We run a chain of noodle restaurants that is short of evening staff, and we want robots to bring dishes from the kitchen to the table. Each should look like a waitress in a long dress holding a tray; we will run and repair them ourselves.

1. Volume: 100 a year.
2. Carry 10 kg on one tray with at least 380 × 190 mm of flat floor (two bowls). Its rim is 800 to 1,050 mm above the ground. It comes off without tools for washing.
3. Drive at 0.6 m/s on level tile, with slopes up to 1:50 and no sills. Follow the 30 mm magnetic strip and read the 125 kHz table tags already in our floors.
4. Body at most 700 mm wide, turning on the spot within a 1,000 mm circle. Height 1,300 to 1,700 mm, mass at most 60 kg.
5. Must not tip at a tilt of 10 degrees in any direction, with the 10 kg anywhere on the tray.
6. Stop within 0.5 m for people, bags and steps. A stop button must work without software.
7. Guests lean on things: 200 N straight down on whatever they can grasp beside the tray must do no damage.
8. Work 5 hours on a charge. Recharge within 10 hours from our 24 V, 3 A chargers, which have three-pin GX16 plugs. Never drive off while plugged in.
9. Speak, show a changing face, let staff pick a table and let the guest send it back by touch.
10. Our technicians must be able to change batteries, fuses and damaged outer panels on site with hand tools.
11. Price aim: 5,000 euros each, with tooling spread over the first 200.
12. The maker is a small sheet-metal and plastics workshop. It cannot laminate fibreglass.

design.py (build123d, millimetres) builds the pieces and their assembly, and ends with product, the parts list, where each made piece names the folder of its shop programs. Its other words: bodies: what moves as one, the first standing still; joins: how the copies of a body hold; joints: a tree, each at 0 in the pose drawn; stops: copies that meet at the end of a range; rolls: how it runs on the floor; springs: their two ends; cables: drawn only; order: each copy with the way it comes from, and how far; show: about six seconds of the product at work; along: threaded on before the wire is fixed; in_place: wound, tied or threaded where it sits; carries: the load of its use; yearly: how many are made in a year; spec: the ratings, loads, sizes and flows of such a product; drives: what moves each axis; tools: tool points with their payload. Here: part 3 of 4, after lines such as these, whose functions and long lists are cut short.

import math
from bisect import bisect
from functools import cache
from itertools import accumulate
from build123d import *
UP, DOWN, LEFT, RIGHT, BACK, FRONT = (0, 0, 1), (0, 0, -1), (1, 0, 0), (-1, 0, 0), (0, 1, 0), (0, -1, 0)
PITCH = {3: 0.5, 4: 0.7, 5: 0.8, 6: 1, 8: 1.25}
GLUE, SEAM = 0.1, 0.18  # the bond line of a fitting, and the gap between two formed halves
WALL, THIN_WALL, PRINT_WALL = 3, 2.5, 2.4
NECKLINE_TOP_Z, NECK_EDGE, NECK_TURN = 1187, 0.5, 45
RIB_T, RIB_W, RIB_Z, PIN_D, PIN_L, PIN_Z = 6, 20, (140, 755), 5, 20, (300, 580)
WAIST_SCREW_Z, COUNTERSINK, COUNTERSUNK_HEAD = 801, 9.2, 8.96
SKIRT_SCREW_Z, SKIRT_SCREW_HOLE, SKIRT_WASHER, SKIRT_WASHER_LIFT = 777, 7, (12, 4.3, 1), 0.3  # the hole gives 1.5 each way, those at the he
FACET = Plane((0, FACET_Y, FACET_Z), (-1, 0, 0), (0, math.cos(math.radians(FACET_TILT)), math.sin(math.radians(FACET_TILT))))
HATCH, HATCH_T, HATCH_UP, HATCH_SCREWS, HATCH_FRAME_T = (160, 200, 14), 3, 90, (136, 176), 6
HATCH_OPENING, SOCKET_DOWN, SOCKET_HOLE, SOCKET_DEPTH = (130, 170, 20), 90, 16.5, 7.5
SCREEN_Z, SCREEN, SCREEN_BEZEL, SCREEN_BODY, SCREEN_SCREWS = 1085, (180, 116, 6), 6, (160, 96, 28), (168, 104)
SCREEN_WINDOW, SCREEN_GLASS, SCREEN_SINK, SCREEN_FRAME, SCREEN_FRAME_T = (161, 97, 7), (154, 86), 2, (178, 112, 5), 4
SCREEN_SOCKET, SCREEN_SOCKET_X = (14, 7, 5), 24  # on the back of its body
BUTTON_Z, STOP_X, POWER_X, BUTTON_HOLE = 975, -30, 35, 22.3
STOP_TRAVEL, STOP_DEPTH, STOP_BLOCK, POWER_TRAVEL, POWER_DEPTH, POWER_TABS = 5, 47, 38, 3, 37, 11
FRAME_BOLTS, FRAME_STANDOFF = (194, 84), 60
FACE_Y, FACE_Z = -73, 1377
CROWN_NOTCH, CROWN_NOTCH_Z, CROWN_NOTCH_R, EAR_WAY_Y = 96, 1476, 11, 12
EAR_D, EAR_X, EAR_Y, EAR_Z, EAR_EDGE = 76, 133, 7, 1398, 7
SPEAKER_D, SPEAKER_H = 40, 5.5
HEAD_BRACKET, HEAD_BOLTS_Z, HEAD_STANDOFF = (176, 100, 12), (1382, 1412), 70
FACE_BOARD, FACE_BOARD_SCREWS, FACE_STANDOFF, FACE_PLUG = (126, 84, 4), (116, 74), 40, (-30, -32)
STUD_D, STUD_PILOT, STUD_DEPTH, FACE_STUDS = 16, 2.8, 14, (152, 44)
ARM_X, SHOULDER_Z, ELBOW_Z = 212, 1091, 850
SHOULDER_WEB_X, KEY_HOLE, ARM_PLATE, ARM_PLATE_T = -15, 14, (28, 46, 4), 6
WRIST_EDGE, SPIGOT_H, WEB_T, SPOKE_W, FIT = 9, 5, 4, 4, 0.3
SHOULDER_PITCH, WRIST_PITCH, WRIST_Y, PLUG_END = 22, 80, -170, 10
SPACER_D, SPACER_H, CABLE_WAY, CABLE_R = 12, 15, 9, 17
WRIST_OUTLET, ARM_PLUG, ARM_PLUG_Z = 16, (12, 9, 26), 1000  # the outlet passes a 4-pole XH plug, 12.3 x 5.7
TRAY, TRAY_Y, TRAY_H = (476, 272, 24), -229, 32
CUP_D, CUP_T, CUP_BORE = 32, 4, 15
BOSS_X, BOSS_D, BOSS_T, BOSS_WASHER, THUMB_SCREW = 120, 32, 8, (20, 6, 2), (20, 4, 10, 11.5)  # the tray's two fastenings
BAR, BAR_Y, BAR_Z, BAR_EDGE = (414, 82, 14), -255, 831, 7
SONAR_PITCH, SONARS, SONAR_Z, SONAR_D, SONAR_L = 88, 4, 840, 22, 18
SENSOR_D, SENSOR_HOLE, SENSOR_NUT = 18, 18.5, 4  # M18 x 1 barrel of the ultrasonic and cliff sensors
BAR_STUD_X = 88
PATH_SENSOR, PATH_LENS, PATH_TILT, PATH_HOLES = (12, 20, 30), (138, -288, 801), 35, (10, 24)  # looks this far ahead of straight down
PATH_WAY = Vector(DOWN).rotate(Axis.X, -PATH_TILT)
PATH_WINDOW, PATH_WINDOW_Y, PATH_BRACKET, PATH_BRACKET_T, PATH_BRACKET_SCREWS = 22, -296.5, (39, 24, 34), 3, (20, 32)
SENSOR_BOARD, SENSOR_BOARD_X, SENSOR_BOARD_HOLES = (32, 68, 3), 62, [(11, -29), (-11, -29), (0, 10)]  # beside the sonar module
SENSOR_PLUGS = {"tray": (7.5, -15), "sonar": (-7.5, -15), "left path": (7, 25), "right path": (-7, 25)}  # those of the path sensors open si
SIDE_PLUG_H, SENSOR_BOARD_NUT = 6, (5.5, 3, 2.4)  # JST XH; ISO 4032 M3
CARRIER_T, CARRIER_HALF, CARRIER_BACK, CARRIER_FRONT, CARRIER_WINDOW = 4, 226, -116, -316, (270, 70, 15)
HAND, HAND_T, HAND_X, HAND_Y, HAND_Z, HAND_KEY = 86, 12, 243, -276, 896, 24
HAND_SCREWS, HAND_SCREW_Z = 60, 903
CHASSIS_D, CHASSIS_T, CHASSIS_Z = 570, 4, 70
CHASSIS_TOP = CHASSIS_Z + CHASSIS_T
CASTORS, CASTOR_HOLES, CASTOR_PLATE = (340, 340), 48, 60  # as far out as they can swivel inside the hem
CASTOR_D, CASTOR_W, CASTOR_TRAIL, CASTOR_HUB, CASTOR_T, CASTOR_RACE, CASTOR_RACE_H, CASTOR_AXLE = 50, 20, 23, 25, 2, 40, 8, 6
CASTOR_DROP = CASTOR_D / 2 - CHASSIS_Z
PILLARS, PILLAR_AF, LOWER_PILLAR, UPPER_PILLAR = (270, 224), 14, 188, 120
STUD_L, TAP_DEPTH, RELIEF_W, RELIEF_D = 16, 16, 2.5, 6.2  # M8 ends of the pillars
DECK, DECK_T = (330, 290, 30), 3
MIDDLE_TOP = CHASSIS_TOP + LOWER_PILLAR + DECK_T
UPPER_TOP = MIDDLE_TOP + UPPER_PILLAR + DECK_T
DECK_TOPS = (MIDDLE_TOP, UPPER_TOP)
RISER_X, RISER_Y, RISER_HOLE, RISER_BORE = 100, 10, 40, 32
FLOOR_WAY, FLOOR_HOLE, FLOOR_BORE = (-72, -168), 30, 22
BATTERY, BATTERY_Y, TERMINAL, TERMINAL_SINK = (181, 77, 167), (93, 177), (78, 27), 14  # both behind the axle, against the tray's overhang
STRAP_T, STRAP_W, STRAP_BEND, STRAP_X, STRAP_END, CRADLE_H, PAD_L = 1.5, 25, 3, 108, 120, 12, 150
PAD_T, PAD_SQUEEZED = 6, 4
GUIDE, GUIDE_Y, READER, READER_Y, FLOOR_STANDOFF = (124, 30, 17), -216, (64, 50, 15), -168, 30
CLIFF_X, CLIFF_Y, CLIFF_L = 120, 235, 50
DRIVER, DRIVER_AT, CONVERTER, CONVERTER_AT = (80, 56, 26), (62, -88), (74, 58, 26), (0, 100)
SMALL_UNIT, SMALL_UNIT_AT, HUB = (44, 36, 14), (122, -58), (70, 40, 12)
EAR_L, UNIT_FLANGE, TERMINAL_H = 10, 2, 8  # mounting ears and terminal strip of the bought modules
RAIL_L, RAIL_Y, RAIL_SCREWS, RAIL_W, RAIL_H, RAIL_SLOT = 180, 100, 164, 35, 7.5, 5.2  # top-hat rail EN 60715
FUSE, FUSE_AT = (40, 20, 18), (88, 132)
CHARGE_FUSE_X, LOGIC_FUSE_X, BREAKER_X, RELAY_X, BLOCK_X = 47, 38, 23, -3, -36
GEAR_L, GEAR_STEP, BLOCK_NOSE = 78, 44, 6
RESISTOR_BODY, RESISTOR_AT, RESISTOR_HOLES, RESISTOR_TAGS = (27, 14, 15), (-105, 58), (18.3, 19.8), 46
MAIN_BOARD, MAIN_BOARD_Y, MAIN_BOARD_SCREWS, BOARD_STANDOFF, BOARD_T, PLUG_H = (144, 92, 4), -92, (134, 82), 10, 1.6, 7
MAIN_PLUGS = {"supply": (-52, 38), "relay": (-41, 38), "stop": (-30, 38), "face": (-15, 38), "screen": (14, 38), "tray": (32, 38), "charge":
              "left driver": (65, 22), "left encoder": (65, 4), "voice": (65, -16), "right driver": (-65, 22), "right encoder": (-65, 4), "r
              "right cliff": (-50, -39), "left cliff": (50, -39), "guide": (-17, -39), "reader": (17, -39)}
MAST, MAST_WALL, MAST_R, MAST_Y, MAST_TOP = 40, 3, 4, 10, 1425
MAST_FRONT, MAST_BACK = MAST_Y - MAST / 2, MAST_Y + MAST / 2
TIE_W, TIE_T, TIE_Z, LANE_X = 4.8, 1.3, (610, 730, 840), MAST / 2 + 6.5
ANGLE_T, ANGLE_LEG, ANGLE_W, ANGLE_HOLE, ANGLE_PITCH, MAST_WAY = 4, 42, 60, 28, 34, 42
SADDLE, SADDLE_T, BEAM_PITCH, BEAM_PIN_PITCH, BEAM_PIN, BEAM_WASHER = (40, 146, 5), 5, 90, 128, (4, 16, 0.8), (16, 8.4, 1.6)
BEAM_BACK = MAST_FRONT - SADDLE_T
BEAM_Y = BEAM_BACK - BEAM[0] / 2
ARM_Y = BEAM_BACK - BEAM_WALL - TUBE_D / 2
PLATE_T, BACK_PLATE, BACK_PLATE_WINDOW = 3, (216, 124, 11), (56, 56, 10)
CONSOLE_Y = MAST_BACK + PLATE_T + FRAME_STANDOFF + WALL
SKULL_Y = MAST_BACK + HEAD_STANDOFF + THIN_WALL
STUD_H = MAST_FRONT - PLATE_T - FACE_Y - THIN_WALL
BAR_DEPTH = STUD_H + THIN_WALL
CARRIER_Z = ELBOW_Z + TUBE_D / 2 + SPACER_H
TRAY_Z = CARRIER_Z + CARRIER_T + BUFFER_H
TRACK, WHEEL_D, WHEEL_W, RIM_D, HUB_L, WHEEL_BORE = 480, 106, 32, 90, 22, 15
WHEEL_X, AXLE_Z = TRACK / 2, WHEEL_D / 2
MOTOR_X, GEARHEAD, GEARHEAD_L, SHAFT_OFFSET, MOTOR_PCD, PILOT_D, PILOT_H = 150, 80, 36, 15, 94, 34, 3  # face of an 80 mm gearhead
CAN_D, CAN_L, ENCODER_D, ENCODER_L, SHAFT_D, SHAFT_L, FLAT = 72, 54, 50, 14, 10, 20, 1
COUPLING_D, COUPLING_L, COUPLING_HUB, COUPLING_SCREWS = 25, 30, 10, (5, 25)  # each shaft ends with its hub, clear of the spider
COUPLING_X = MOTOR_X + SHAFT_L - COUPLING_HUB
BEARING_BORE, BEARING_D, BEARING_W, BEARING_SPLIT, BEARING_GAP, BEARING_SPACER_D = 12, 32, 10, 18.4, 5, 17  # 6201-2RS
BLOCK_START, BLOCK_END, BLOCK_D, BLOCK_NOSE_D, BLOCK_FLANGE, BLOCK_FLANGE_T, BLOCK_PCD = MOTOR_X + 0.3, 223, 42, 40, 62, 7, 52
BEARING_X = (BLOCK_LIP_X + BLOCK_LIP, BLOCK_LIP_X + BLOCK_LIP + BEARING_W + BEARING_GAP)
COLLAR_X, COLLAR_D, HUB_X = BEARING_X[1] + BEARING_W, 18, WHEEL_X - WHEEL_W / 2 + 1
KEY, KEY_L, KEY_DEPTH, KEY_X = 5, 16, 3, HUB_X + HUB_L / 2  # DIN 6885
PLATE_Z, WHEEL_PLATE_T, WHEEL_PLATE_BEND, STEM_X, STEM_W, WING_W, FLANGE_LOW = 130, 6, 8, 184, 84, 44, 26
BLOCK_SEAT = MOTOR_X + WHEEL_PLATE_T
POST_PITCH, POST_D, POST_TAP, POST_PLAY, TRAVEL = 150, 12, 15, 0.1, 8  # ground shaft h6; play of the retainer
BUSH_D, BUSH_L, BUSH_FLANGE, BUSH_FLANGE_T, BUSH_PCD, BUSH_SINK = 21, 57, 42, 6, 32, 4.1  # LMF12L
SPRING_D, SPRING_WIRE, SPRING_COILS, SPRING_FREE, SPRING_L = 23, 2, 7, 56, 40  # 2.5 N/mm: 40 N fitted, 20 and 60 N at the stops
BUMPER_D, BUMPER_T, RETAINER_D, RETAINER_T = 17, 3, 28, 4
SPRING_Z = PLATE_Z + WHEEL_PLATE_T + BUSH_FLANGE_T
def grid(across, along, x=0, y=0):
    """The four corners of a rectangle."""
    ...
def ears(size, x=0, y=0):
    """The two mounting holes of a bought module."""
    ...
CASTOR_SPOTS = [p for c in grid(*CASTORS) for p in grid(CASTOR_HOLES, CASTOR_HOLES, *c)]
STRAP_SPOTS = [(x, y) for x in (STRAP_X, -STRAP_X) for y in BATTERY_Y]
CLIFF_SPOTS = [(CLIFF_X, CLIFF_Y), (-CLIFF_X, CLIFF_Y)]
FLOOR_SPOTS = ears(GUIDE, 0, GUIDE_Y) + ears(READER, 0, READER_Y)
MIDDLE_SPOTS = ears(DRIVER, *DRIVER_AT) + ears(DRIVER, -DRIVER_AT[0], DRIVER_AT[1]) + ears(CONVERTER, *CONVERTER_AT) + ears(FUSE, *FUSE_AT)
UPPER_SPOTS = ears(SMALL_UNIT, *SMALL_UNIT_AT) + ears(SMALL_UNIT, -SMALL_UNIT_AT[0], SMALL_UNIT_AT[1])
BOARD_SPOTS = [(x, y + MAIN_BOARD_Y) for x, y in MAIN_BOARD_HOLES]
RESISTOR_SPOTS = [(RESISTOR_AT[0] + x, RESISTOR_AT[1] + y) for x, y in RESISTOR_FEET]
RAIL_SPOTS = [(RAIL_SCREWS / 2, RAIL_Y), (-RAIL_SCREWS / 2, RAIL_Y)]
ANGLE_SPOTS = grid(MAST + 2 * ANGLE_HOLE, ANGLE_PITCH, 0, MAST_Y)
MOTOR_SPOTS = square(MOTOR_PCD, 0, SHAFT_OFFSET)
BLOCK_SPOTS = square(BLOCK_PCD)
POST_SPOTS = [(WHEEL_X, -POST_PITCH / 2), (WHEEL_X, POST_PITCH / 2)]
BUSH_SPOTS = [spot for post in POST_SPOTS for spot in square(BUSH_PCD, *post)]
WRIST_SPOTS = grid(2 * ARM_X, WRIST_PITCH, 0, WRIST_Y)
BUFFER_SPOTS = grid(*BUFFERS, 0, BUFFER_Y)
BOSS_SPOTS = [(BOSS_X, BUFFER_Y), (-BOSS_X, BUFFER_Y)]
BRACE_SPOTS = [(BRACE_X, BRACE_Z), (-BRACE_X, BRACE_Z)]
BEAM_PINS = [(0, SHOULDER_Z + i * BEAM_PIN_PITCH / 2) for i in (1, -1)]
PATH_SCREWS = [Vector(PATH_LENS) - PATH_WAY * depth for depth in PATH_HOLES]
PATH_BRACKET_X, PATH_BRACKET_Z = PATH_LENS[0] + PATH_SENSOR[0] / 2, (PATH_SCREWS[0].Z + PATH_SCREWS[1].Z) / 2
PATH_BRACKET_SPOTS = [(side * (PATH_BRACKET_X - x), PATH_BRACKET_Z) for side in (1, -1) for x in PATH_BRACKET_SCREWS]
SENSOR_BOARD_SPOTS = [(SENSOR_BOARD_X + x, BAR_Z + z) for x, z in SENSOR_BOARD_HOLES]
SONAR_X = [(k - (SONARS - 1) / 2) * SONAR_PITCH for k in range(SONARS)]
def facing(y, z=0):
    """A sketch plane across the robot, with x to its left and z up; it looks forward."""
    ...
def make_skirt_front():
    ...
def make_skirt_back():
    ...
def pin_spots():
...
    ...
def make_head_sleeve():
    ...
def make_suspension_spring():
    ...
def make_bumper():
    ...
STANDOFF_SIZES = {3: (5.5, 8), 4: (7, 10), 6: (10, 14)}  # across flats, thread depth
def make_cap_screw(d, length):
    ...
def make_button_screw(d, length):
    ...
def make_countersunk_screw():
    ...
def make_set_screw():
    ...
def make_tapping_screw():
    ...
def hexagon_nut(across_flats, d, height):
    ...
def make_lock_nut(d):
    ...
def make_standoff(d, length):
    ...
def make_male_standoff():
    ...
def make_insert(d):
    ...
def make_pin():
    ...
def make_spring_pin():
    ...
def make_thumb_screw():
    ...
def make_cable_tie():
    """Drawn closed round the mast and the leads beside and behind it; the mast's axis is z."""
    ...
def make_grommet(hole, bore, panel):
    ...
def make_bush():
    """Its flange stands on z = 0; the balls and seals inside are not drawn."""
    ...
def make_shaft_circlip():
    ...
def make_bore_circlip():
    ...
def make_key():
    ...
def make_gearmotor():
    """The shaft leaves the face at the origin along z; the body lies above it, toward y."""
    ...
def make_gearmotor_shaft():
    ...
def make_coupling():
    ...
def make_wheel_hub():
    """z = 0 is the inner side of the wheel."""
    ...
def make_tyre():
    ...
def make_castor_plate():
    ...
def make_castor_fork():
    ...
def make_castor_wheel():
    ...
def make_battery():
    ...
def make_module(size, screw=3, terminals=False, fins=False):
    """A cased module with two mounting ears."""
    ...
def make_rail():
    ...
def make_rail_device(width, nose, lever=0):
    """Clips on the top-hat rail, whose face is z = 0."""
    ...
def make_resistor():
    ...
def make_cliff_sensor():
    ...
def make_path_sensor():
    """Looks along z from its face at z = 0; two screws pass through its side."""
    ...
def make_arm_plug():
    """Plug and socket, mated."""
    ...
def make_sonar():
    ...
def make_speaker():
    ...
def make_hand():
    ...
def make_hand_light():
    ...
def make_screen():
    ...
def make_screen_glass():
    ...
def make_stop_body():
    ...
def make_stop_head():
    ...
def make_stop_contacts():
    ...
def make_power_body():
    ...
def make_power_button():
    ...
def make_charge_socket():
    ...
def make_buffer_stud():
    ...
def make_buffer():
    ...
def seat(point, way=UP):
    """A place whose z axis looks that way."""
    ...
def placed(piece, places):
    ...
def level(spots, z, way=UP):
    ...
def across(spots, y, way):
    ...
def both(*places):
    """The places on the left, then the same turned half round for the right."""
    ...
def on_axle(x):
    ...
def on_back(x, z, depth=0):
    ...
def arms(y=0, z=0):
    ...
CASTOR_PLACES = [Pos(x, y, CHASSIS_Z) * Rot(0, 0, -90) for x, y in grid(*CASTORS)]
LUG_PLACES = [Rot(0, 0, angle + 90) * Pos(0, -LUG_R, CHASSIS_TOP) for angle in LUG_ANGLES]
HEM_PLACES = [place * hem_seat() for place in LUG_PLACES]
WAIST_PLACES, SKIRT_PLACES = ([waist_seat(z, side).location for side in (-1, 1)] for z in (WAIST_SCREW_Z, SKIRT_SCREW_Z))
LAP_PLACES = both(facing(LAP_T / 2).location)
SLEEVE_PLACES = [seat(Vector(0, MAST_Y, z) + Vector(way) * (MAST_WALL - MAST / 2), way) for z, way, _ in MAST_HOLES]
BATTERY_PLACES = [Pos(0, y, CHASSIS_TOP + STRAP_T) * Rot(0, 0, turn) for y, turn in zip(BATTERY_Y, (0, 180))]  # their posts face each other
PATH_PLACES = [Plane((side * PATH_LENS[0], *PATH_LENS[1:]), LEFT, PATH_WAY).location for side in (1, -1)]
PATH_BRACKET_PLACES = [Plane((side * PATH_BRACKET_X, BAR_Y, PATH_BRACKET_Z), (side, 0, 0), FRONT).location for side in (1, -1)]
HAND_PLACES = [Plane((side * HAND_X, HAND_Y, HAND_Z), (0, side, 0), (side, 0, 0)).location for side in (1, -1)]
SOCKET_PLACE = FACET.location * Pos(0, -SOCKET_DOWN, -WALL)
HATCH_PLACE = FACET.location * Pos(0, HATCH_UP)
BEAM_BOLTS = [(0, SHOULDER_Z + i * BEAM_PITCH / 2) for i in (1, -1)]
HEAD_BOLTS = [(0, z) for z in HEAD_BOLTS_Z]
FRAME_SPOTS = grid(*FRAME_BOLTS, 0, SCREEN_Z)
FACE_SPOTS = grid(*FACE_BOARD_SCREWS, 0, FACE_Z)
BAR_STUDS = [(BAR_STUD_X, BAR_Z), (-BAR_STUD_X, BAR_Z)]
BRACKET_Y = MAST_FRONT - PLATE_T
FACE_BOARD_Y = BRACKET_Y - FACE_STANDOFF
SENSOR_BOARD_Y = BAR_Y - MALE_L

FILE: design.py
FLOOR_UNIT_Z = CHASSIS_Z - FLOOR_STANDOFF
CLIFF_Z = CHASSIS_Z - 30
RAIL_TOP = UPPER_TOP + RAIL_H
CARRIER_TOP = CARRIER_Z + CARRIER_T


# ---------------------------------------------------------------- Harness

def lead(d, finish, *corners, moving=None):
    """A cable along straight runs, with each corner rounded. moving: the body that carries its last corner and its end."""
    points = [Vector(c) for c in corners]
    runs = [b - a for a, b in zip(points, points[1:])]
    wants = [0, *(4.5 * d * math.tan(math.radians(a.get_angle(b)) / 2) for a, b in zip(runs, runs[1:])), 0]
    room = [min(1, 0.96 * run.length / max(a + b, 1)) for run, a, b in zip(runs, wants, wants[1:])]
    through = [["frame", points[0], runs[0].normalized()]]
    for k in range(1, len(runs)):
        back = wants[k] * min(room[k - 1], room[k])
        body = moving if moving and k == len(runs) - 1 else "frame"
        through += [[body, points[k] + run.normalized() * way * back, run.normalized()] for run, way in ((runs[k - 1], -1), (runs[k], 1))]
    through.append([moving or "frame", points[-1], runs[-1].normalized()])
    return {"d": d, "finish": f"{finish} rubber", "through": [[body, [round(v, 2) for v in at], [round(v, 3) for v in way]] for body, at, way in through]}


def hop(z, *spots):
    """A level run at height z."""
    return [(spot[0], spot[1], z) for spot in spots]


def plug(name):
    x, y = MAIN_PLUGS[name]
    return (x, y + MAIN_BOARD_Y, UPPER_TOP + BOARD_STANDOFF + BOARD_T + PLUG_H)


def sensor_plug(name):
    """The mouth of an upright plug of the sensor board."""
    x, z = SENSOR_PLUGS[name]
    return (SENSOR_BOARD_X + x, SENSOR_BOARD_Y - BOARD_T - PLUG_H, BAR_Z + z)


def path_plug(s, name):
    """The mouth of a path sensor's plug, at the sensor board's edge."""
    return (SENSOR_BOARD_X + s * SENSOR_BOARD[0] / 2, SENSOR_BOARD_Y - BOARD_T - SIDE_PLUG_H / 2, BAR_Z + SENSOR_PLUGS[f"{name} path"][1])


def riser(side, slot):
    """One of eight places in the grommets through the decks."""
    return (side * (RISER_X - 10.5 * math.cos(slot * math.pi / 4)), RISER_Y - 10.5 * math.sin(slot * math.pi / 4))


def lane(side, y):
    """A place beside the mast."""
    return (side * LANE_X, y)


def terminal(size, at, z, along):
    return (at[0] + along, at[1] + size[1] / 2 - 7, z + size[2] + TERMINAL_H)


def gear_end(x, end, out=0, z=20):
    """A terminal at the front (-1) or back (1) of a device on the rail, or a point that far out from it."""
    return (x, RAIL_Y + end * (GEAR_L / 2 + out), RAIL_TOP + z)


def link(finish, a, b, end):
    return lead(3, finish, gear_end(a, end), gear_end(a, end, 18), gear_end(b, end, 18), gear_end(b, end))


def gear_top(x, y):
    """A terminal on the step of a device on the rail."""
    return (x, RAIL_Y + y, RAIL_TOP + GEAR_STEP)


def arch(finish, a, b, z):
    return lead(3, finish, a, *hop(z, a, b), b)


def resistor_tag(end):
    return (RESISTOR_AT[0] + end * RESISTOR_TAGS / 2, RESISTOR_AT[1], UPPER_TOP + RESISTOR_BODY[2] / 2 + 1)


def block_top(x, y):
    return (BLOCK_X + x, RAIL_Y + y, RAIL_TOP + GEAR_STEP + BLOCK_NOSE)


def battery_post(side, k, x=0, y=0):
    """The middle of a post of the front (0) or rear (1) battery, or a point that far from it."""
    return (side * TERMINAL[0] + x, BATTERY_Y[k] + (1 - 2 * k) * TERMINAL[1] + y, CHASSIS_TOP + STRAP_T + BATTERY[2] - 6)


def fuse_end(end, out=0):
    return (FUSE_AT[0], FUSE_AT[1] + end * (FUSE[1] / 2 + out), MIDDLE_TOP + FUSE[2] / 2)


def battery_leads():
    """The link between the two blocks, plus to the fuse beside its post and on to the breaker, minus, and its bond to the chassis."""
    post_z, fuse_z = battery_post(1, 1)[2], fuse_end(1)[2]
    return [
        lead(3.5, "red", battery_post(-1, 0, y=2), battery_post(-1, 1, y=-2)),
        lead(3.5, "red", (*battery_post(1, 1)[:2], post_z + 5), fuse_end(1, 24), fuse_end(1)),
        lead(3.5, "red", fuse_end(-1), *hop(fuse_z + 8, fuse_end(-1, 50), riser(1, 3)), *hop(RAIL_TOP + 20, riser(1, 3), (104, 60), (96, 162)),
             gear_end(BREAKER_X + 4, 1, 23), gear_end(BREAKER_X + 4, 1)),
        lead(3.5, "black", battery_post(1, 0, 6), battery_post(1, 0, 30), (*riser(1, 4), post_z), *hop(486, riser(1, 4), (110, 110), block_top(9, 14)), block_top(9, 14)),
        lead(2.5, "green", battery_post(1, 0, y=2), battery_post(1, 0, y=14), (STRAP_X, 130, 230), (STRAP_X, BATTERY_Y[0], 190), (STRAP_X, BATTERY_Y[0], CHASSIS_TOP + 2 * STRAP_T + 4)),
    ]


def drive_leads(s, name):
    """Power and control to one driver, its motor and encoder leads, and the cliff sensor of that side."""
    driver = [terminal(DRIVER, (s * DRIVER_AT[0], DRIVER_AT[1]), MIDDLE_TOP, s * along) for along in (-24, 0, 24)]
    feed, centre = block_top(s * 9, -14), AXLE_Z + SHAFT_OFFSET
    motor = (s * (MOTOR_X - GEARHEAD_L - CAN_L / 2), -1, centre + CAN_D / 2)
    encoder = (s * (MOTOR_X - GEARHEAD_L - CAN_L - ENCODER_L / 2), 0, centre + ENCODER_D / 2)
    cliff = (s * CLIFF_X, CLIFF_Y, CLIFF_Z + CLIFF_L)
    plugs = [plug(f"{name} {what}") for what in ("driver", "encoder", "cliff")]
    return [
        lead(6, "black", feed, *hop(500, feed, riser(s, 7)), *hop(345, riser(s, 7), (s * 62, -5), driver[0]), driver[0]),
        lead(4, "grey", plugs[0], *hop(430, plugs[0], riser(s, 1)), *hop(358, riser(s, 1), driver[1]), driver[1]),
        lead(6, "black", driver[2], *hop(326, driver[2], riser(s, 1)), (*riser(s, 1), 220), (s * 115, -30, 180), (*motor[:2], 145), motor, moving=f"{name} carriage"),
        lead(4, "grey", plugs[1], *hop(446, plugs[1], (s * 60, -25), riser(s, 0)), *hop(218, riser(s, 0), encoder), encoder, moving=f"{name} carriage"),
        lead(3, "grey", plugs[2], *hop(464, plugs[2], (s * 125, -100), (s * 130, 10), riser(s, 5)), *hop(215, riser(s, 5), (s * 118, 160), cliff), cliff),
    ]


def floor_lead(name, slot, out, z, way, end):
    grommet = (FLOOR_WAY[0], FLOOR_WAY[1] + way)
    return lead(4, "grey", plug(name), *hop(z, plug(name), (-out, -60), (-out, -10), riser(-1, slot)), *hop(z - 280, riser(-1, slot), (-114, -60), (-112, -150), grommet),
                *hop(FLOOR_UNIT_Z + 15, grommet, end), (*end, FLOOR_UNIT_Z))

def tray_leads(s, name):
    """The path sensor of one side to the sensor board, and its two ultrasonic sensors and its touch plate to the sonar module."""
    back, hub, mid = BAR_Y - BAR_DEPTH + SONAR_L, BAR_Y - HUB[2], BAR_Y - 27
    inner, outer = s * SONAR_X[2], s * SONAR_X[3]
    hand_y = HAND_Y + HAND / 2 - 12
    path, behind = (Vector(s * PATH_LENS[0], *PATH_LENS[1:]) - PATH_WAY * (PATH_SENSOR[2] + run) for run in (0, 16))
    return [
        lead(2.5, "black", path, behind, (s * 110, *path_plug(s, name)[1:]), path_plug(s, name)),
        lead(2.5, "black", (inner, back, SONAR_Z), (inner, mid, SONAR_Z), (s * 8, mid, SONAR_Z), (s * 8, hub, SONAR_Z)),
        lead(2.5, "black", (outer, back, SONAR_Z), (outer, mid, SONAR_Z), (s * BAR_STUD_X, mid, BAR_Z + 17), (s * 18, mid, BAR_Z + 15), (s * 18, hub, BAR_Z + 15)),
        lead(3, "black", (s * HAND_X, hand_y, 862), *hop(862, (s * 180, hand_y), (s * 180, mid + 4), (s * 70, mid + 4)), (s * 28, mid + 2, BAR_Z + 2), (s * 28, hub, BAR_Z + 2)),
    ]


def speaker_lead(s):
    voice = terminal(SMALL_UNIT, SMALL_UNIT_AT, UPPER_TOP, 6 + 6 * s)
    return lead(3, "black", voice, *hop(520 + 5 * s, voice, (s * 25, -35), lane(s, 2)), *hop(EAR_Z, lane(s, 2), (s * 80, EAR_WAY_Y), (s * (EAR_X - PRINT_WALL - SPEAKER_H), EAR_WAY_Y)))


def switch_lead(start, x, tab):
    y, tab_x = MAST_BACK + 5, POWER_X + tab * POWER_TABS / 2
    return lead(3, "red", *start, *hop(520 + 4 * tab, start[-1], (x, y)), (x, y, 860), (tab_x, y + 8, 930), (tab_x, y + 8, BUTTON_Z), (tab_x, CONSOLE_Y - POWER_DEPTH, BUTTON_Z))


def screen_lead(s, *start):
    """Enters the back of the touchscreen; the loop lets it be drawn out of its opening and unplugged."""
    socket = (s * SCREEN_SOCKET_X, CONSOLE_Y - SCREEN_BODY[2] - SCREEN_SOCKET[2], SCREEN_Z)
    y = socket[1] - 18
    return lead(4, "grey" if s > 0 else "black", *start, (s * 45, y, 1005), (s * 58, y, 930), (s * 90, y - 10, 965), (s * 72, y, SCREEN_Z), (socket[0], y, SCREEN_Z), socket)


def charge_lead(d, finish, x, s):
    """Its loop lets the skirt's back be stood aside."""
    socket, behind = ((SOCKET_PLACE * Pos(0, 0, -SOCKET_DEPTH - run)).position for run in (0, 20))
    return lead(d, finish, socket, behind, (s * 125, 225, 262), (s * 185, 160, 290), (s * 110, 185, 345), (x, 185, 345), gear_end(x, 1, 36, 34), gear_end(x, 1, 0, 34))


def harness():
    voice, radio = (terminal(SMALL_UNIT, (s * SMALL_UNIT_AT[0], SMALL_UNIT_AT[1]), UPPER_TOP, -s * 12) for s in (1, -1))
    converter_in, converter_out = (terminal(CONVERTER, CONVERTER_AT, MIDDLE_TOP, along) for along in (24, -24))
    stop = (STOP_X, CONSOLE_Y - STOP_DEPTH + 8, BUTTON_Z - STOP_BLOCK / 2)
    face = (FACE_PLUG[0], FACE_BOARD_Y - BOARD_T - 3, FACE_Z + FACE_PLUG[1] - 3)
    tray, sonar = sensor_plug("tray"), sensor_plug("sonar")
    beam_y, arm_y, wrist_z = BEAM_BACK + 5, ARM_Y + CABLE_R, ELBOW_Z - CABLE_R
    return [
        *battery_leads(), link("red", BREAKER_X + 2, RELAY_X + 7, -1), link("red", RELAY_X, BLOCK_X + 9, 1),
        arch("red", gear_top(BREAKER_X, -27), gear_top(LOGIC_FUSE_X, -27), 460), arch("red", gear_top(BREAKER_X, -35), gear_top(CHARGE_FUSE_X, -35), 460),
        switch_lead([gear_top(LOGIC_FUSE_X, 31)], 8, 1), switch_lead([block_top(0, 0)], 0, -1),
        arch("red", resistor_tag(1), gear_top(RELAY_X, -31), 466), arch("black", resistor_tag(-1), block_top(-9, 14), 470),
        charge_lead(3, "red", CHARGE_FUSE_X, 1), charge_lead(4, "black", BLOCK_X, -1),
        lead(3, "black", gear_end(BLOCK_X - 6, -1), gear_end(BLOCK_X - 6, -1, 16), *hop(452, gear_end(BLOCK_X - 6, -1, 16), plug("supply")), plug("supply")),
        lead(3, "grey", gear_end(BLOCK_X - 9, 1), gear_end(BLOCK_X - 9, 1, 16), *hop(510, gear_end(BLOCK_X - 9, 1, 16), (72, 140), (62, -20), plug("charge")), plug("charge")),
        lead(3, "grey", gear_end(RELAY_X - 8, -1), gear_end(RELAY_X - 8, -1, 16), *hop(444, gear_end(RELAY_X - 8, -1, 16), (-34, 40), plug("relay")), plug("relay")),
        lead(4, "black", block_top(0, 14), *hop(478, block_top(0, 14), (0, 135), (95, 100), riser(1, 6)), *hop(335, riser(1, 6), converter_in), converter_in),
        screen_lead(-1, converter_out, *hop(335, converter_out, riser(-1, 6)), *hop(540, riser(-1, 6), (-8, MAST_BACK + 6)), (-8, MAST_BACK + 6, 1005)),
        *drive_leads(1, "left"), *drive_leads(-1, "right"),
        floor_lead("guide", 3, 138, 474, -3, (-40, GUIDE_Y)), floor_lead("reader", 4, 146, 484, 3, (-22, READER_Y + 10)),
        lead(4, "grey", plug("voice"), *hop(436, plug("voice"), voice), voice), lead(4, "grey", plug("radio"), *hop(436, plug("radio"), radio), radio),
        speaker_lead(1), speaker_lead(-1),
        screen_lead(1, plug("screen"), *hop(545, plug("screen"), (40, -15), lane(1, 10)), (*lane(1, 10), 1005)),
        lead(4, "red", plug("stop"), *hop(560, plug("stop"), (-48, -10), lane(-1, 18)), *hop(915, lane(-1, 18), stop), stop),
        lead(4, "grey", plug("face"), *hop(545, plug("face"), (-40, -15), lane(-1, 10)), *hop(1312, lane(-1, 10), (-34, -10), face), face),
        lead(5, "grey", plug("tray"), *hop(565, plug("tray"), (55, -10), lane(1, 18)), (*lane(1, 18), 1068), *hop(SHOULDER_Z, (80, beam_y), (ARM_X - 17.5, beam_y)),
             (ARM_X - 17, beam_y - 1, 1070), (ARM_X, arm_y, 1046), (ARM_X, arm_y, ARM_PLUG_Z + ARM_PLUG[2])),
        lead(5, "grey", (ARM_X, arm_y, ARM_PLUG_Z), (ARM_X, arm_y, ELBOW_Z + 22), (ARM_X, ARM_Y - 22, wrist_z), (ARM_X, BAR_Y + 14, wrist_z),
             (178, BAR_Y - 8, wrist_z), *hop(tray[2], (165, BAR_Y - 48), (tray[0], BAR_Y - 48)), tray),
        lead(4, "grey", sonar, *hop(sonar[2], (sonar[0], BAR_Y - 38), (0, BAR_Y - 38), (0, BAR_Y - HUB[2]))),
        *tray_leads(1, "left"), *tray_leads(-1, "right"),
    ]


if __name__ == "__main__":
    assembly = Compound(children=[
        Pos(0, 0, CHASSIS_Z) * make_chassis_plate(),  # Chassis plate-1
        *placed(make_castor_plate(), CASTOR_PLACES),  # Castor plate
        *placed(make_castor_fork(), CASTOR_PLACES),  # Castor fork
        *placed(make_castor_wheel(), [place * Pos(-CASTOR_TRAIL, 0, CASTOR_DROP) * Rot(90, 0, 0) for place in CASTOR_PLACES]),  # Castor wheel
        *placed(make_cap_screw(6, 16), level(CASTOR_SPOTS, CHASSIS_Z - CASTOR_T, DOWN)),  # Castor screw
        *placed(make_lock_nut(6), level(CASTOR_SPOTS, CHASSIS_TOP)),  # Castor nut
        *placed(make_suspension_post(), both(*level(POST_SPOTS, CHASSIS_TOP))),  # Suspension post
        *placed(make_cap_screw(6, 16), both(*level(POST_SPOTS, CHASSIS_Z, DOWN)) + both(*level(POST_SPOTS, SPRING_Z + SPRING_L + RETAINER_T))),  # Post screw
        *placed(make_bumper(), both(*level(POST_SPOTS, CHASSIS_TOP)) + both(*level(POST_SPOTS, SPRING_Z + TRAVEL))),  # Bumper
        *placed(make_suspension_spring(), both(*level(POST_SPOTS, SPRING_Z))),  # Suspension spring
        *placed(make_spring_retainer(), both(*level(POST_SPOTS, SPRING_Z + SPRING_L))),  # Spring retainer
        *placed(make_wheel_plate(), both(Pos(0, 0, PLATE_Z))),  # Wheel plate
        *placed(make_bush(), both(*level(POST_SPOTS, PLATE_Z + WHEEL_PLATE_T))),  # Bush
        *placed(make_cap_screw(4, 8), both(*level(BUSH_SPOTS, SPRING_Z - BUSH_SINK))),  # Bush screw
        *placed(make_gearmotor(), both(on_axle(MOTOR_X))),  # Gearmotor
        *placed(make_gearmotor_shaft(), both(on_axle(MOTOR_X))),  # Gearmotor shaft
        *placed(make_cap_screw(5, 16), both(*[on_axle(BLOCK_SEAT) * Pos(spot) for spot in MOTOR_SPOTS])),  # Motor screw
        *placed(make_coupling(), both(on_axle(COUPLING_X))),  # Coupling
        *placed(make_set_screw(), both(*[seat((COUPLING_X + z, SHAFT_D / 2 - FLAT + 8, AXLE_Z), BACK) for z in COUPLING_SCREWS])),  # Set screw
        *placed(make_bearing_block(), both(on_axle(0))),  # Bearing block
        *placed(make_cap_screw(5, 12), both(*[on_axle(BLOCK_SEAT + BLOCK_FLANGE_T) * Pos(spot) for spot in BLOCK_SPOTS])),  # Block screw
        *placed(ring(BEARING_SPLIT, BEARING_BORE, BEARING_W), both(*map(on_axle, BEARING_X))),  # Bearing inner ring
        *placed(ring(BEARING_D, BEARING_SPLIT + 0.2, BEARING_W), both(*map(on_axle, BEARING_X))),  # Bearing outer ring
        *placed(make_bearing_spacer(), both(on_axle(BEARING_X[0] + BEARING_W))),  # Bearing spacer
        *placed(make_bore_circlip(), both(on_axle(COLLAR_X))),  # Bore circlip
        *placed(make_axle(), both(on_axle(0))),  # Axle
        *placed(make_shaft_circlip(), both(on_axle(BEARING_X[0] - 1))),  # Shaft circlip
        *placed(make_key(), both(Plane((KEY_X, WHEEL_BORE / 2 - KEY_DEPTH, AXLE_Z), LEFT, BACK).location)),  # Key
        *placed(make_wheel_hub(), both(on_axle(WHEEL_X - WHEEL_W / 2))),  # Wheel hub
        *placed(make_tyre(), both(on_axle(WHEEL_X - WHEEL_W / 2))),  # Tyre
        *placed(ring(18, 6.4, 1.6), both(on_axle(HUB_X + HUB_L))),  # Wheel washer
        *placed(make_cap_screw(6, 12), both(on_axle(HUB_X + HUB_L + 1.6))),  # Wheel screw
        Pos(*FLOOR_WAY, CHASSIS_TOP) * make_grommet(FLOOR_HOLE, FLOOR_BORE, CHASSIS_T),  # Floor grommet-1
        *placed(make_standoff(4, FLOOR_STANDOFF), level(FLOOR_SPOTS, FLOOR_UNIT_Z)),  # Floor standoff
        *placed(make_cap_screw(4, 10), level(FLOOR_SPOTS, CHASSIS_TOP) + level(FLOOR_SPOTS, FLOOR_UNIT_Z - UNIT_FLANGE, DOWN)),  # Floor screw
        Pos(0, GUIDE_Y, FLOOR_UNIT_Z) * Rot(180, 0, 0) * make_module(GUIDE, 4),  # Guide sensor-1
        Pos(0, READER_Y, FLOOR_UNIT_Z) * Rot(180, 0, 0) * make_module(READER, 4),  # Card reader-1
        *placed(make_cliff_sensor(), level(CLIFF_SPOTS, CLIFF_Z)),  # Cliff sensor
        *placed(hexagon_nut(24, SENSOR_D, SENSOR_NUT), level(CLIFF_SPOTS, CHASSIS_TOP) + level(CLIFF_SPOTS, CHASSIS_Z - SENSOR_NUT)),  # Cliff sensor nut
        *placed(make_battery_cradle(), [Pos(0, y, CHASSIS_TOP) for y in BATTERY_Y]),  # Battery cradle
        *placed(make_battery(), BATTERY_PLACES),  # Battery
        *placed(make_battery_pad(), [place * Pos(0, 0, BATTERY[2] + PAD_SQUEEZED - PAD_T) for place in BATTERY_PLACES]),  # Battery pad
        *placed(make_battery_strap(), BATTERY_PLACES),  # Battery strap
        *placed(make_cap_screw(4, 8), level(STRAP_SPOTS, CHASSIS_TOP + 2 * STRAP_T)),  # Strap screw
        *placed(make_lower_pillar(), level(grid(*PILLARS), CHASSIS_TOP)),  # Lower pillar
        *placed(make_cap_screw(8, 16), level(grid(*PILLARS), CHASSIS_Z, DOWN)),  # Chassis screw
        Pos(0, 0, MIDDLE_TOP - DECK_T) * make_middle_deck(),  # Middle deck-1
        *placed(make_upper_pillar(), level(grid(*PILLARS), MIDDLE_TOP)),  # Upper pillar
        Pos(0, 0, UPPER_TOP - DECK_T) * make_upper_deck(),  # Upper deck-1
        *placed(make_lock_nut(8), level(grid(*PILLARS), UPPER_TOP)),  # Pillar nut
        *placed(make_grommet(RISER_HOLE, RISER_BORE, DECK_T), [Pos(side * RISER_X, RISER_Y, z) for z in DECK_TOPS for side in (1, -1)]),  # Deck grommet
        *placed(make_mast_angle(), [Pos(0, MAST_Y, z) * place for z in DECK_TOPS for place in both(Pos(MAST / 2, 0))]),  # Mast angle
        *placed(make_cap_screw(8, 20), [place for z in DECK_TOPS for place in level(ANGLE_SPOTS, z + ANGLE_T)]),  # Angle screw
        *placed(make_lock_nut(8), [place for z in DECK_TOPS for place in level(ANGLE_SPOTS, z - DECK_T, DOWN)]),  # Angle nut
        Pos(0, MAST_Y, MIDDLE_TOP) * make_mast(),  # Mast-1
        *placed(make_mast_sleeve(), SLEEVE_PLACES[:4]),  # Mast sleeve
        *placed(make_head_sleeve(), SLEEVE_PLACES[4:]),  # Head sleeve
        *placed(make_cable_tie(), [Pos(0, MAST_Y, z) for z in TIE_Z]),  # Cable tie
        *placed(make_cap_screw(8, 60), [seat((MAST / 2 + ANGLE_T, MAST_Y, z + ANGLE_HOLE), LEFT) for z in DECK_TOPS]),  # Mast bolt
        *placed(make_lock_nut(8), [seat((-MAST / 2 - ANGLE_T, MAST_Y, z + ANGLE_HOLE), RIGHT) for z in DECK_TOPS]),  # Mast nut
        *placed(make_module(DRIVER, terminals=True, fins=True), [Pos(side * DRIVER_AT[0], DRIVER_AT[1], MIDDLE_TOP) for side in (1, -1)]),  # Motor driver
        Pos(*CONVERTER_AT, MIDDLE_TOP) * make_module(CONVERTER, terminals=True, fins=True),  # Converter-1
        Pos(*FUSE_AT, MIDDLE_TOP) * make_module(FUSE),  # Fuse holder-1
        Pos(*SMALL_UNIT_AT, UPPER_TOP) * make_module(SMALL_UNIT, terminals=True),  # Voice module-1
        Pos(-SMALL_UNIT_AT[0], SMALL_UNIT_AT[1], UPPER_TOP) * make_module(SMALL_UNIT, terminals=True),  # Radio-1
        Pos(*RESISTOR_AT, UPPER_TOP) * make_resistor(),  # Brake resistor-1
        *placed(make_cap_screw(3, 6), level(MIDDLE_SPOTS, MIDDLE_TOP + UNIT_FLANGE) + level(UPPER_SPOTS + RESISTOR_SPOTS, UPPER_TOP + UNIT_FLANGE)),  # Module screw
        *placed(make_standoff(3, BOARD_STANDOFF), level(BOARD_SPOTS, UPPER_TOP)),  # Board standoff
        Pos(0, MAIN_BOARD_Y, UPPER_TOP + BOARD_STANDOFF) * make_main_board(),  # Main board-1
        *placed(make_cap_screw(3, 6), level(BOARD_SPOTS, UPPER_TOP - DECK_T, DOWN) + level(BOARD_SPOTS, UPPER_TOP + BOARD_STANDOFF + BOARD_T)),  # Board screw
        Pos(0, RAIL_Y, UPPER_TOP) * make_rail(),  # Rail-1
        *placed(make_cap_screw(4, 10), level(RAIL_SPOTS, UPPER_TOP + 1)),  # Rail screw
        *placed(make_lock_nut(4), level(RAIL_SPOTS, UPPER_TOP - DECK_T, DOWN)),  # Rail nut
        Pos(CHARGE_FUSE_X, RAIL_Y, RAIL_TOP) * make_rail_device(8, BLOCK_NOSE, lever=6),  # Charge fuse-1
        Pos(LOGIC_FUSE_X, RAIL_Y, RAIL_TOP) * make_rail_device(8, BLOCK_NOSE, lever=6),  # Logic fuse-1
        Pos(BREAKER_X, RAIL_Y, RAIL_TOP) * make_rail_device(17.5, 18, lever=9),  # Breaker-1
        Pos(RELAY_X, RAIL_Y, RAIL_TOP) * make_rail_device(30, 24),  # Motor relay-1
        Pos(BLOCK_X, RAIL_Y, RAIL_TOP) * make_rail_device(32, BLOCK_NOSE),  # Terminal block-1
        Pos() * make_skirt_front(),  # Skirt front-1
        Pos() * make_skirt_back(),  # Skirt back-1
        *placed(make_seam_rib(), both(facing(-SEAM / 2).location, facing(SEAM / 2 + RIB_T).location)),  # Seam rib
        *placed(make_pin(), across([(side * x, z) for side in (1, -1) for x, z in pin_spots()], -RIB_T, BACK)),  # Seam pin
        *placed(make_skirt_lug(), LUG_PLACES),  # Skirt lug
        *placed(make_insert(6), [place * Rot(180, 0, 0) for place in LUG_PLACES]),  # Lug insert
        *placed(make_cap_screw(6, 16), [place * seat((0, 0, -CHASSIS_T), DOWN) for place in LUG_PLACES]),  # Lug screw
        *placed(make_insert(5), [place * Pos(0, 0, -WALL - FIT) for place in HEM_PLACES]),  # Hem insert
        *placed(make_button_screw(5, 12), HEM_PLACES),  # Hem screw
        Pos() * make_waist_ring(),  # Waist ring-1
        *placed(make_insert(4), [place * Pos(0, 0, -WALL - FIT) for place in WAIST_PLACES + SKIRT_PLACES]),  # Waist insert
        *placed(make_countersunk_screw(), [place * Pos(0, 0, (COUNTERSUNK_HEAD - COUNTERSINK) / 2) for place in WAIST_PLACES]),  # Waist screw
        *placed(ring(*SKIRT_WASHER), [place * Pos(0, 0, SKIRT_WASHER_LIFT) for place in SKIRT_PLACES]),  # Skirt washer
        *placed(make_button_screw(4, 12), [place * Pos(0, 0, SKIRT_WASHER_LIFT + SKIRT_WASHER[2]) for place in SKIRT_PLACES]),  # Skirt screw
        HATCH_PLACE * Pos(0, 0, -WALL - HATCH_FRAME_T) * make_hatch_frame(),  # Hatch frame-1
        HATCH_PLACE * make_hatch(),  # Hatch-1
        *placed(make_button_screw(4, 12), [HATCH_PLACE * Pos(x, y, HATCH_T) for x, y in grid(*HATCH_SCREWS)]),  # Hatch screw
        SOCKET_PLACE * make_charge_socket(),  # Charge socket-1
        SOCKET_PLACE * Pos(0, 0, WALL) * hexagon_nut(18, 16, 2),  # Charge socket nut-1
        Pos(0, BEAM_Y, SHOULDER_Z) * make_shoulder_beam(),  # Shoulder beam-1
        facing(MAST_FRONT, SHOULDER_Z).location * make_beam_saddle(),  # Beam saddle-1
        *placed(make_spring_pin(), across(BEAM_PINS, BEAM_BACK, FRONT)),  # Beam pin
        facing(MAST_BACK + PLATE_T, SCREEN_Z).location * make_back_plate(),  # Back plate-1
        *placed(ring(*BEAM_WASHER), across(BEAM_BOLTS, BEAM_BACK, FRONT) + across(BEAM_BOLTS, MAST_BACK + PLATE_T, BACK)),  # Beam washer
        *placed(make_cap_screw(8, 65), across(BEAM_BOLTS, BEAM_BACK - BEAM_WASHER[2], FRONT)),  # Beam bolt
        *placed(make_lock_nut(8), across(BEAM_BOLTS, MAST_BACK + PLATE_T + BEAM_WASHER[2], BACK)),  # Beam nut
        *placed(make_standoff(6, FRAME_STANDOFF), across(FRAME_SPOTS, MAST_BACK + PLATE_T, BACK)),  # Torso standoff
        *placed(make_button_screw(6, 12), across(FRAME_SPOTS, MAST_BACK, FRONT) + across(FRAME_SPOTS, CONSOLE_Y, BACK)),  # Torso screw
        Pos() * make_torso_back(),  # Torso back-1
        *placed(make_torso_rib(), LAP_PLACES),  # Torso rib
        Pos() * make_torso_front(),  # Torso front-1
        Pos() * make_chest_brace(),  # Chest brace-1
        *placed(make_insert(4), across(BRACE_SPOTS, MAST_BACK, BACK)),  # Brace insert
        *placed(make_button_screw(4, 10), across(BRACE_SPOTS, MAST_BACK + PLATE_T, BACK)),  # Brace screw
        Rot(0, 0, -NECK_TURN) * make_neck(),  # Neck-1
        on_back(0, SCREEN_Z) * make_screen(),  # Touchscreen-1
        on_back(0, SCREEN_Z) * make_screen_glass(),  # Touchscreen glass-1
        on_back(0, SCREEN_Z, WALL + SCREEN_FRAME_T) * make_screen_frame(),  # Screen frame-1
        *placed(make_button_screw(3, 12), across(grid(*SCREEN_SCREWS, 0, SCREEN_Z), CONSOLE_Y + SCREEN_BEZEL - SCREEN_SINK, BACK)),  # Screen screw
        on_back(STOP_X, BUTTON_Z) * make_stop_body(),  # Stop button-1
        on_back(STOP_X, BUTTON_Z) * make_stop_head(),  # Stop button head-1
        on_back(STOP_X, BUTTON_Z, WALL + 6) * ring(29, 22, 6),  # Stop button nut-1
        on_back(STOP_X, BUTTON_Z) * make_stop_contacts(),  # Stop button contacts-1
        on_back(POWER_X, BUTTON_Z) * make_power_body(),  # Power switch-1
        on_back(POWER_X, BUTTON_Z) * make_power_button(),  # Power switch button-1
        on_back(POWER_X, BUTTON_Z, WALL + 3) * hexagon_nut(25, 22, 3),  # Power switch nut-1
        Pos(ARM_X, ARM_Y, SHOULDER_Z) * make_left_shoulder(),  # Left shoulder-1
        Pos(-ARM_X, ARM_Y, SHOULDER_Z) * make_right_shoulder(),  # Right shoulder-1
        *placed(make_arm_tube(), arms()),  # Arm tube
        *placed(make_shoulder_plug(), arms(z=SHOULDER_Z - ELBOW_Z)),  # Shoulder plug
        *placed(make_wrist_plug(), [place * Rot(90, 0, 0) for place in arms(y=WRIST_Y - ARM_Y)]),  # Wrist plug
        *placed(make_arm_plate(), [facing(BEAM_BACK + ARM_PLATE_T, SHOULDER_Z).location * Pos(side * ARM_X, 0) for side in (1, -1)]),  # Arm plate
        *placed(make_cap_screw(8, 25), across(grid(2 * ARM_X, SHOULDER_PITCH, 0, SHOULDER_Z), BEAM_BACK + ARM_PLATE_T, BACK)),  # Arm screw
        Pos(ARM_X, ARM_Y + CABLE_R, ARM_PLUG_Z) * make_arm_plug(),  # Arm plug-1
        *placed(make_upper_arm(), [place * Rot(0, 0, 180) for place in arms()]),  # Upper arm
        *placed(make_elbow(), arms()),  # Elbow
        *placed(make_forearm(), [place * Rot(90, 0, 0) for place in arms()]),  # Forearm
        *placed(ring(SPACER_D, 6.4, SPACER_H), level(WRIST_SPOTS, CARRIER_Z - SPACER_H)),  # Carrier spacer
        Pos(0, 0, CARRIER_Z) * make_tray_carrier(),  # Tray carrier-1
        *placed(make_button_screw(6, 35), level(WRIST_SPOTS, CARRIER_TOP)),  # Carrier screw
        facing(BAR_Y, BAR_Z).location * make_sensor_bar(),  # Sensor bar-1
        *placed(make_sonar(), across([(x, SONAR_Z) for x in SONAR_X], BAR_Y - BAR_DEPTH, FRONT)),  # Ultrasonic sensor
        *placed(hexagon_nut(24, SENSOR_D, SENSOR_NUT), across([(x, SONAR_Z) for x in SONAR_X], BAR_Y - STUD_H, BACK)),  # Ultrasonic sensor nut
        facing(BAR_Y, BAR_Z).location * make_module(HUB, 4),  # Sonar module-1
        *placed(make_cap_screw(4, 6), across(ears(HUB, 0, BAR_Z), BAR_Y - UNIT_FLANGE, FRONT)),  # Sonar module screw
        facing(SENSOR_BOARD_Y, BAR_Z).location * Pos(SENSOR_BOARD_X, 0) * make_sensor_board(),  # Sensor board-1

        *placed(make_male_standoff(), across(SENSOR_BOARD_SPOTS, SENSOR_BOARD_Y, BACK)),  # Sensor board standoff
        *placed(make_cap_screw(3, 8), across(SENSOR_BOARD_SPOTS, BAR_Y + CARRIER_T, BACK)),  # Sensor board screw
        *placed(hexagon_nut(*SENSOR_BOARD_NUT), across(SENSOR_BOARD_SPOTS, SENSOR_BOARD_Y - BOARD_T, FRONT)),  # Sensor board nut
        *placed(make_path_bracket(), PATH_BRACKET_PLACES),  # Path bracket
        *placed(make_cap_screw(4, 8), across(PATH_BRACKET_SPOTS, BAR_Y - PATH_BRACKET_T, FRONT)),  # Path bracket screw
        *placed(make_path_sensor(), PATH_PLACES),  # Path sensor
        *placed(make_cap_screw(3, 16), [seat((side * (PATH_BRACKET_X - PATH_SENSOR[0]), at.Y, at.Z), (-side, 0, 0)) for side in (1, -1) for at in PATH_SCREWS]),  # Path sensor screw
        *placed(make_hand(), HAND_PLACES),  # Hand
        *placed(make_hand_light(), HAND_PLACES),  # Hand light
        *placed(make_button_screw(4, 10), [place * seat((x, HAND_SCREW_Z - HAND_Z, -CARRIER_T), DOWN) for place in HAND_PLACES for x in (HAND_SCREWS / 2, -HAND_SCREWS / 2)]),  # Hand screw
        *placed(make_buffer_stud(), level(BUFFER_SPOTS, CARRIER_TOP, DOWN)),  # Buffer stud
        *placed(make_buffer(), level(BUFFER_SPOTS, CARRIER_TOP, DOWN)),  # Buffer
        Pos(0, TRAY_Y, TRAY_Z + TRAY_H) * make_tray(),  # Tray-1
        *placed(make_tray_cup(), level(BUFFER_SPOTS, TRAY_Z - GLUE - CUP_T)),  # Tray cup
        *placed(make_tray_boss(), level(BOSS_SPOTS, TRAY_Z - GLUE - BOSS_T)),  # Tray boss
        *placed(make_tray_washer(), level(BOSS_SPOTS, CARRIER_TOP)),  # Tray washer
        *placed(make_thumb_screw(), level(BOSS_SPOTS, CARRIER_Z, DOWN)),  # Tray screw
        facing(MAST_FRONT, FACE_Z).location * make_head_bracket(),  # Head bracket-1
        *placed(make_cap_screw(4, 50), across(HEAD_BOLTS, BRACKET_Y, FRONT)),  # Head bolt
        *placed(make_standoff(4, HEAD_STANDOFF), across(HEAD_BOLTS, MAST_BACK, BACK)),  # Head standoff
        *placed(make_standoff(3, FACE_STANDOFF), across(FACE_SPOTS, BRACKET_Y, FRONT)),  # Face standoff
        facing(FACE_BOARD_Y, FACE_Z).location * make_face_board(),  # Face board-1
        *placed(make_cap_screw(3, 6), across(FACE_SPOTS, MAST_FRONT, BACK) + across(FACE_SPOTS, FACE_BOARD_Y - BOARD_T, FRONT)),  # Face screw
        Pos() * make_head_front(),  # Head front-1
        Pos() * make_head_back(),  # Head back-1
        *placed(make_head_rib(), LAP_PLACES),  # Head rib
        *placed(make_button_screw(4, 10), across(HEAD_BOLTS, SKULL_Y, BACK)),  # Head screw
        *placed(make_shell_stud(), across(grid(*FACE_STUDS, 0, FACE_Z), BRACKET_Y - STUD_H, BACK) + across(BAR_STUDS, BAR_Y - STUD_H, BACK)),  # Shell stud
        *placed(make_tapping_screw(), across(grid(*FACE_STUDS, 0, FACE_Z), MAST_FRONT, BACK) + across(BAR_STUDS, BAR_Y + CARRIER_T, BACK)),  # Stud screw
        facing(FACE_Y - GLUE, FACE_Z).location * make_visor(),  # Visor-1
        Pos() * make_crest(),  # Crest-1
        Pos(EAR_X, EAR_Y, EAR_Z) * make_left_ear(),  # Left ear-1
        Pos(-EAR_X, EAR_Y, EAR_Z) * make_right_ear(),  # Right ear-1
        *placed(make_speaker(), [seat((side * (EAR_X - PRINT_WALL), EAR_Y, EAR_Z), (side, 0, 0)) for side in (1, -1)]),  # Speaker
    ])


# ---------------------------------------------------------------- Product

def copies(name, first, last=None):
    """Pin-1 to Pin-n, or Pin-first to Pin-last."""
    return [f"{name}-{k}" for k in (range(first, last + 1) if last else range(1, first + 1))]


def put(what, way=None, travel=40):
    step = {"put": [what] if isinstance(what, str) else what}
    return {**step, "from": list(way), "travel": travel} if way else step


def group(name, *steps):
    return {"group": name, "steps": list(steps)}


def made(name, material, finish, **more):
    return {name: {"folder": name.lower().replace(" ", "_"), "material": material, "finish": finish, **more}}


def bought(name, article, material, finish, grams, *threads, **more):
    return {name: {"bought": article, "material": material, "finish": finish, "grams": grams, **({"threads": list(threads)} if threads else {}), **more}}


def thread(d, start, end, male=False, pitch=None):
    return {"male": male, "d": d, "pitch": pitch or PITCH[d], "from": list(start), "to": list(end)}


def standoff(name, d, length, grams):
    depth = min(STANDOFF_SIZES[d][1], length / 2)
    return bought(name, f"brass standoff M{d} x {length}, tapped at both ends", "brass", "brass", grams,
                  thread(d, (0, 0, 0), (0, 0, depth)), thread(d, (0, 0, length), (0, 0, length - depth)))


def post_threads(length):
    return [thread(8, (0, 0, 0), (0, 0, TAP_DEPTH)), thread(8, (0, 0, length + RELIEF_W), (0, 0, length + STUD_L), male=True)]


def drive_steps(k):
    """Builds drive module k: 1 on the left, 2 on the right."""
    out, inward, side = (LEFT, RIGHT, BACK) if k == 1 else (RIGHT, LEFT, FRONT)
    one = lambda name: f"{name}-{k}"
    some = lambda name, n: copies(name, n * k - n + 1, n * k)
    bearing = lambda n: [f"Bearing inner ring-{n}", f"Bearing outer ring-{n}"]
    return [
        group(f"axle {k}", put(one("Axle")), put(bearing(2 * k), inward, 50), put(one("Bearing spacer"), inward), put(bearing(2 * k - 1), inward),
              put(one("Shaft circlip"), inward, 20), put(one("Bearing block"), inward, 50), put(one("Bore circlip"), out)),
        group(f"drive {k}", put(one("Wheel plate")), put(some("Bush", 2), UP, 60), put(some("Bush screw", 8), UP, 20),
              put([one("Gearmotor"), one("Gearmotor shaft")], inward), put(one("Coupling"), out, 110), put(f"Set screw-{2 * k - 1}", side, 50),
              put(f"@axle {k}", out, 100), put(some("Block screw", 4), out, 110), put(some("Motor screw", 4), out, 110),
              put(f"Set screw-{2 * k}", side, 50), put(one("Key"), side, 50), put([one("Wheel hub"), one("Tyre")], out, 50),
              put(one("Wheel washer"), out), put(one("Wheel screw"), out)),
    ]


def arm_steps(k):
    one = lambda name: f"{name}-{k}"
    return group(f"arm {k}", put(one("Arm tube")), put(one("Shoulder plug"), UP, 50), put(one("Wrist plug"), FRONT, 110), put(one("Elbow"), (0, 1, -1), 80),
                 put(one("Upper arm"), UP, 250), *[put("Arm plug-1", UP, 120)] * (k == 1), put(one("Forearm"), FRONT, 200), put(copies("Carrier spacer", 2 * k - 1, 2 * k), UP, 25))


def deck_steps(name, k):
    return [put(f"{name}-1"), put(copies("Deck grommet", 2 * k - 1, 2 * k), UP, 15)]


def angle_steps(k):
    """The angles of deck k go against the mast from both sides, so that they find its width."""
    return [put(f"Mast angle-{2 * k - 1}", LEFT, 15), put(f"Mast angle-{2 * k}", RIGHT, 15), put(f"Mast bolt-{k}", LEFT, 70), put(f"Mast nut-{k}", RIGHT)]


def angle_screws(k):
    return [put(copies("Angle screw", 4 * k - 3, 4 * k), UP), put(copies("Angle nut", 4 * k - 3, 4 * k), DOWN)]


def outward(place):
    return tuple(place.z_axis.direction)


WHITE, RED, BLACK = "white paint", "#c0281e paint", "black plastic"
STEEL, TURNING_STEEL, SHEET_ALUMINIUM, FRAME_GREY = "mild steel S235", "free-cutting steel 11SMnPb30", "aluminium 5052-H32", "grey paint"
GEARMOTOR = "gear motor 24 V 25 W, 80 mm spur gearhead 20:1, 150 rpm, 1.47 N m, 1.7 A, with Hall encoder"
WHEEL = "drive wheel 106 x 32, rubber on aluminium, bore 15 with keyway"
CASTOR = "apparatus castor 50 x 20, grey rubber, swivel plate 60 x 60, 70 high, 40 kg"
STOP = "mushroom stop button 40 mm for a 22.3 hole, latching, twist to release, 1 NC 10 A"
POWER = "latching power switch for a 22.3 hole, stainless, 24 V 5 A"
SOCKET = "charge socket GX16, 3 pins, 7 A, with nut"
TOUCH_PLATE = "touch key plate 86 x 86, 5 V, lit"
TOUCHSCREEN = "touchscreen panel 7 inch, front mounted, serial, 12 V 4 W"
SONAR = "ultrasonic sensor 40 kHz, M18 x 1 barrel, with nut"
CLIFF = "infrared proximity sensor M18, 5 V, with two nuts"
BUFFER = "hard rubber foot with stud 15 x 10, M4 x 10, 15 kg"
HATCH_WAY, INSIDE_WAY = tuple(FACET.z_dir), tuple(-FACET.z_dir)
RAIL_DEVICES = ("Charge fuse", "Logic fuse", "Breaker", "Motor relay", "Terminal block")
SIDE_NAMES = ((1, "left", 1), (2, "right", -1))
CASTOR_SPOT = dict(enumerate(grid(*CASTORS), 1))

product = {
    "name": "Restaurant waitress robot",
    "yearly": 100,
    "pieces": {
        **made("Skirt front", "ABS", WHITE), **made("Skirt back", "ABS", WHITE), **made("Seam rib", "ABS", "white plastic"),
        **made("Skirt lug", "ABS", "white plastic"), **made("Waist ring", "PETG", "white plastic"),
        **made("Hatch", "ABS", WHITE), **made("Hatch frame", SHEET_ALUMINIUM, "aluminium"), **made("Screen frame", SHEET_ALUMINIUM, "aluminium"),
        **made("Torso front", "ABS", RED), **made("Torso back", "ABS", RED), **made("Neck", "ABS", WHITE),
        **made("Torso rib", "ABS", "white plastic"), **made("Chest brace", "PETG", "white plastic"), **made("Head rib", "ABS", "white plastic"),
        **made("Head front", "ABS", WHITE), **made("Head back", "ABS", WHITE), **made("Crest", "PETG", RED),
        **made("Left ear", "ABS", WHITE), **made("Right ear", "ABS", WHITE), **made("Shell stud", "ABS", "white plastic"),
        **made("Visor", "acrylic", "#141418 smoked plastic"),
        **made("Left shoulder", "ABS", RED), **made("Right shoulder", "ABS", RED), **made("Upper arm", "ABS", WHITE),
        **made("Elbow", "ABS", RED), **made("Forearm", "ABS", WHITE), **made("Arm tube", STEEL, "zinc steel"),
        **made("Shoulder plug", "aluminium 6061-T6", "aluminium"), **made("Wrist plug", "aluminium 6061-T6", "aluminium"),
        **made("Tray", "ABS", "white plastic"), **made("Tray cup", "ABS", "white plastic"), **made("Sensor bar", "ABS", WHITE),
        **made("Tray boss", SHEET_ALUMINIUM, "aluminium"), **made("Tray washer", "rubber", "black rubber"),
        **made("Tray carrier", SHEET_ALUMINIUM, WHITE), **made("Path bracket", STEEL, "zinc steel"),
        **made("Chassis plate", STEEL, FRAME_GREY), **made("Middle deck", STEEL, FRAME_GREY), **made("Upper deck", STEEL, FRAME_GREY),
        **made("Lower pillar", TURNING_STEEL, "zinc steel", threads=post_threads(LOWER_PILLAR)),
        **made("Upper pillar", TURNING_STEEL, "zinc steel", threads=post_threads(UPPER_PILLAR)),
        **made("Battery cradle", STEEL, "zinc steel"), **made("Battery strap", STEEL, "zinc steel"), **made("Battery pad", "foam", "black rubber"),
        **made("Mast", STEEL, "zinc steel"), **made("Mast angle", STEEL, "zinc steel"), **made("Shoulder beam", STEEL, "zinc steel"),
        **made("Mast sleeve", TURNING_STEEL, "zinc steel"), **made("Head sleeve", TURNING_STEEL, "zinc steel"), **made("Arm plate", STEEL, "zinc steel"),
        **made("Beam saddle", STEEL, "zinc steel"), **made("Back plate", SHEET_ALUMINIUM, "aluminium"), **made("Head bracket", SHEET_ALUMINIUM, "aluminium"),
        **made("Main board", "FR4", "green"), **made("Face board", "FR4", "black"), **made("Sensor board", "FR4", "green"),
        **made("Wheel plate", STEEL, "zinc steel"), **made("Bearing block", "aluminium 6061-T6", "aluminium"),
        **made("Bearing spacer", "aluminium 6061-T6", "aluminium"), **made("Axle", "steel C45", "blackened steel"),
        **made("Suspension post", "hardened shaft steel", "bright steel"), **made("Spring retainer", "aluminium 6061-T6", "aluminium"),
        **made("Suspension spring", "spring steel", "blackened steel"), **made("Bumper", "rubber", "black rubber"),
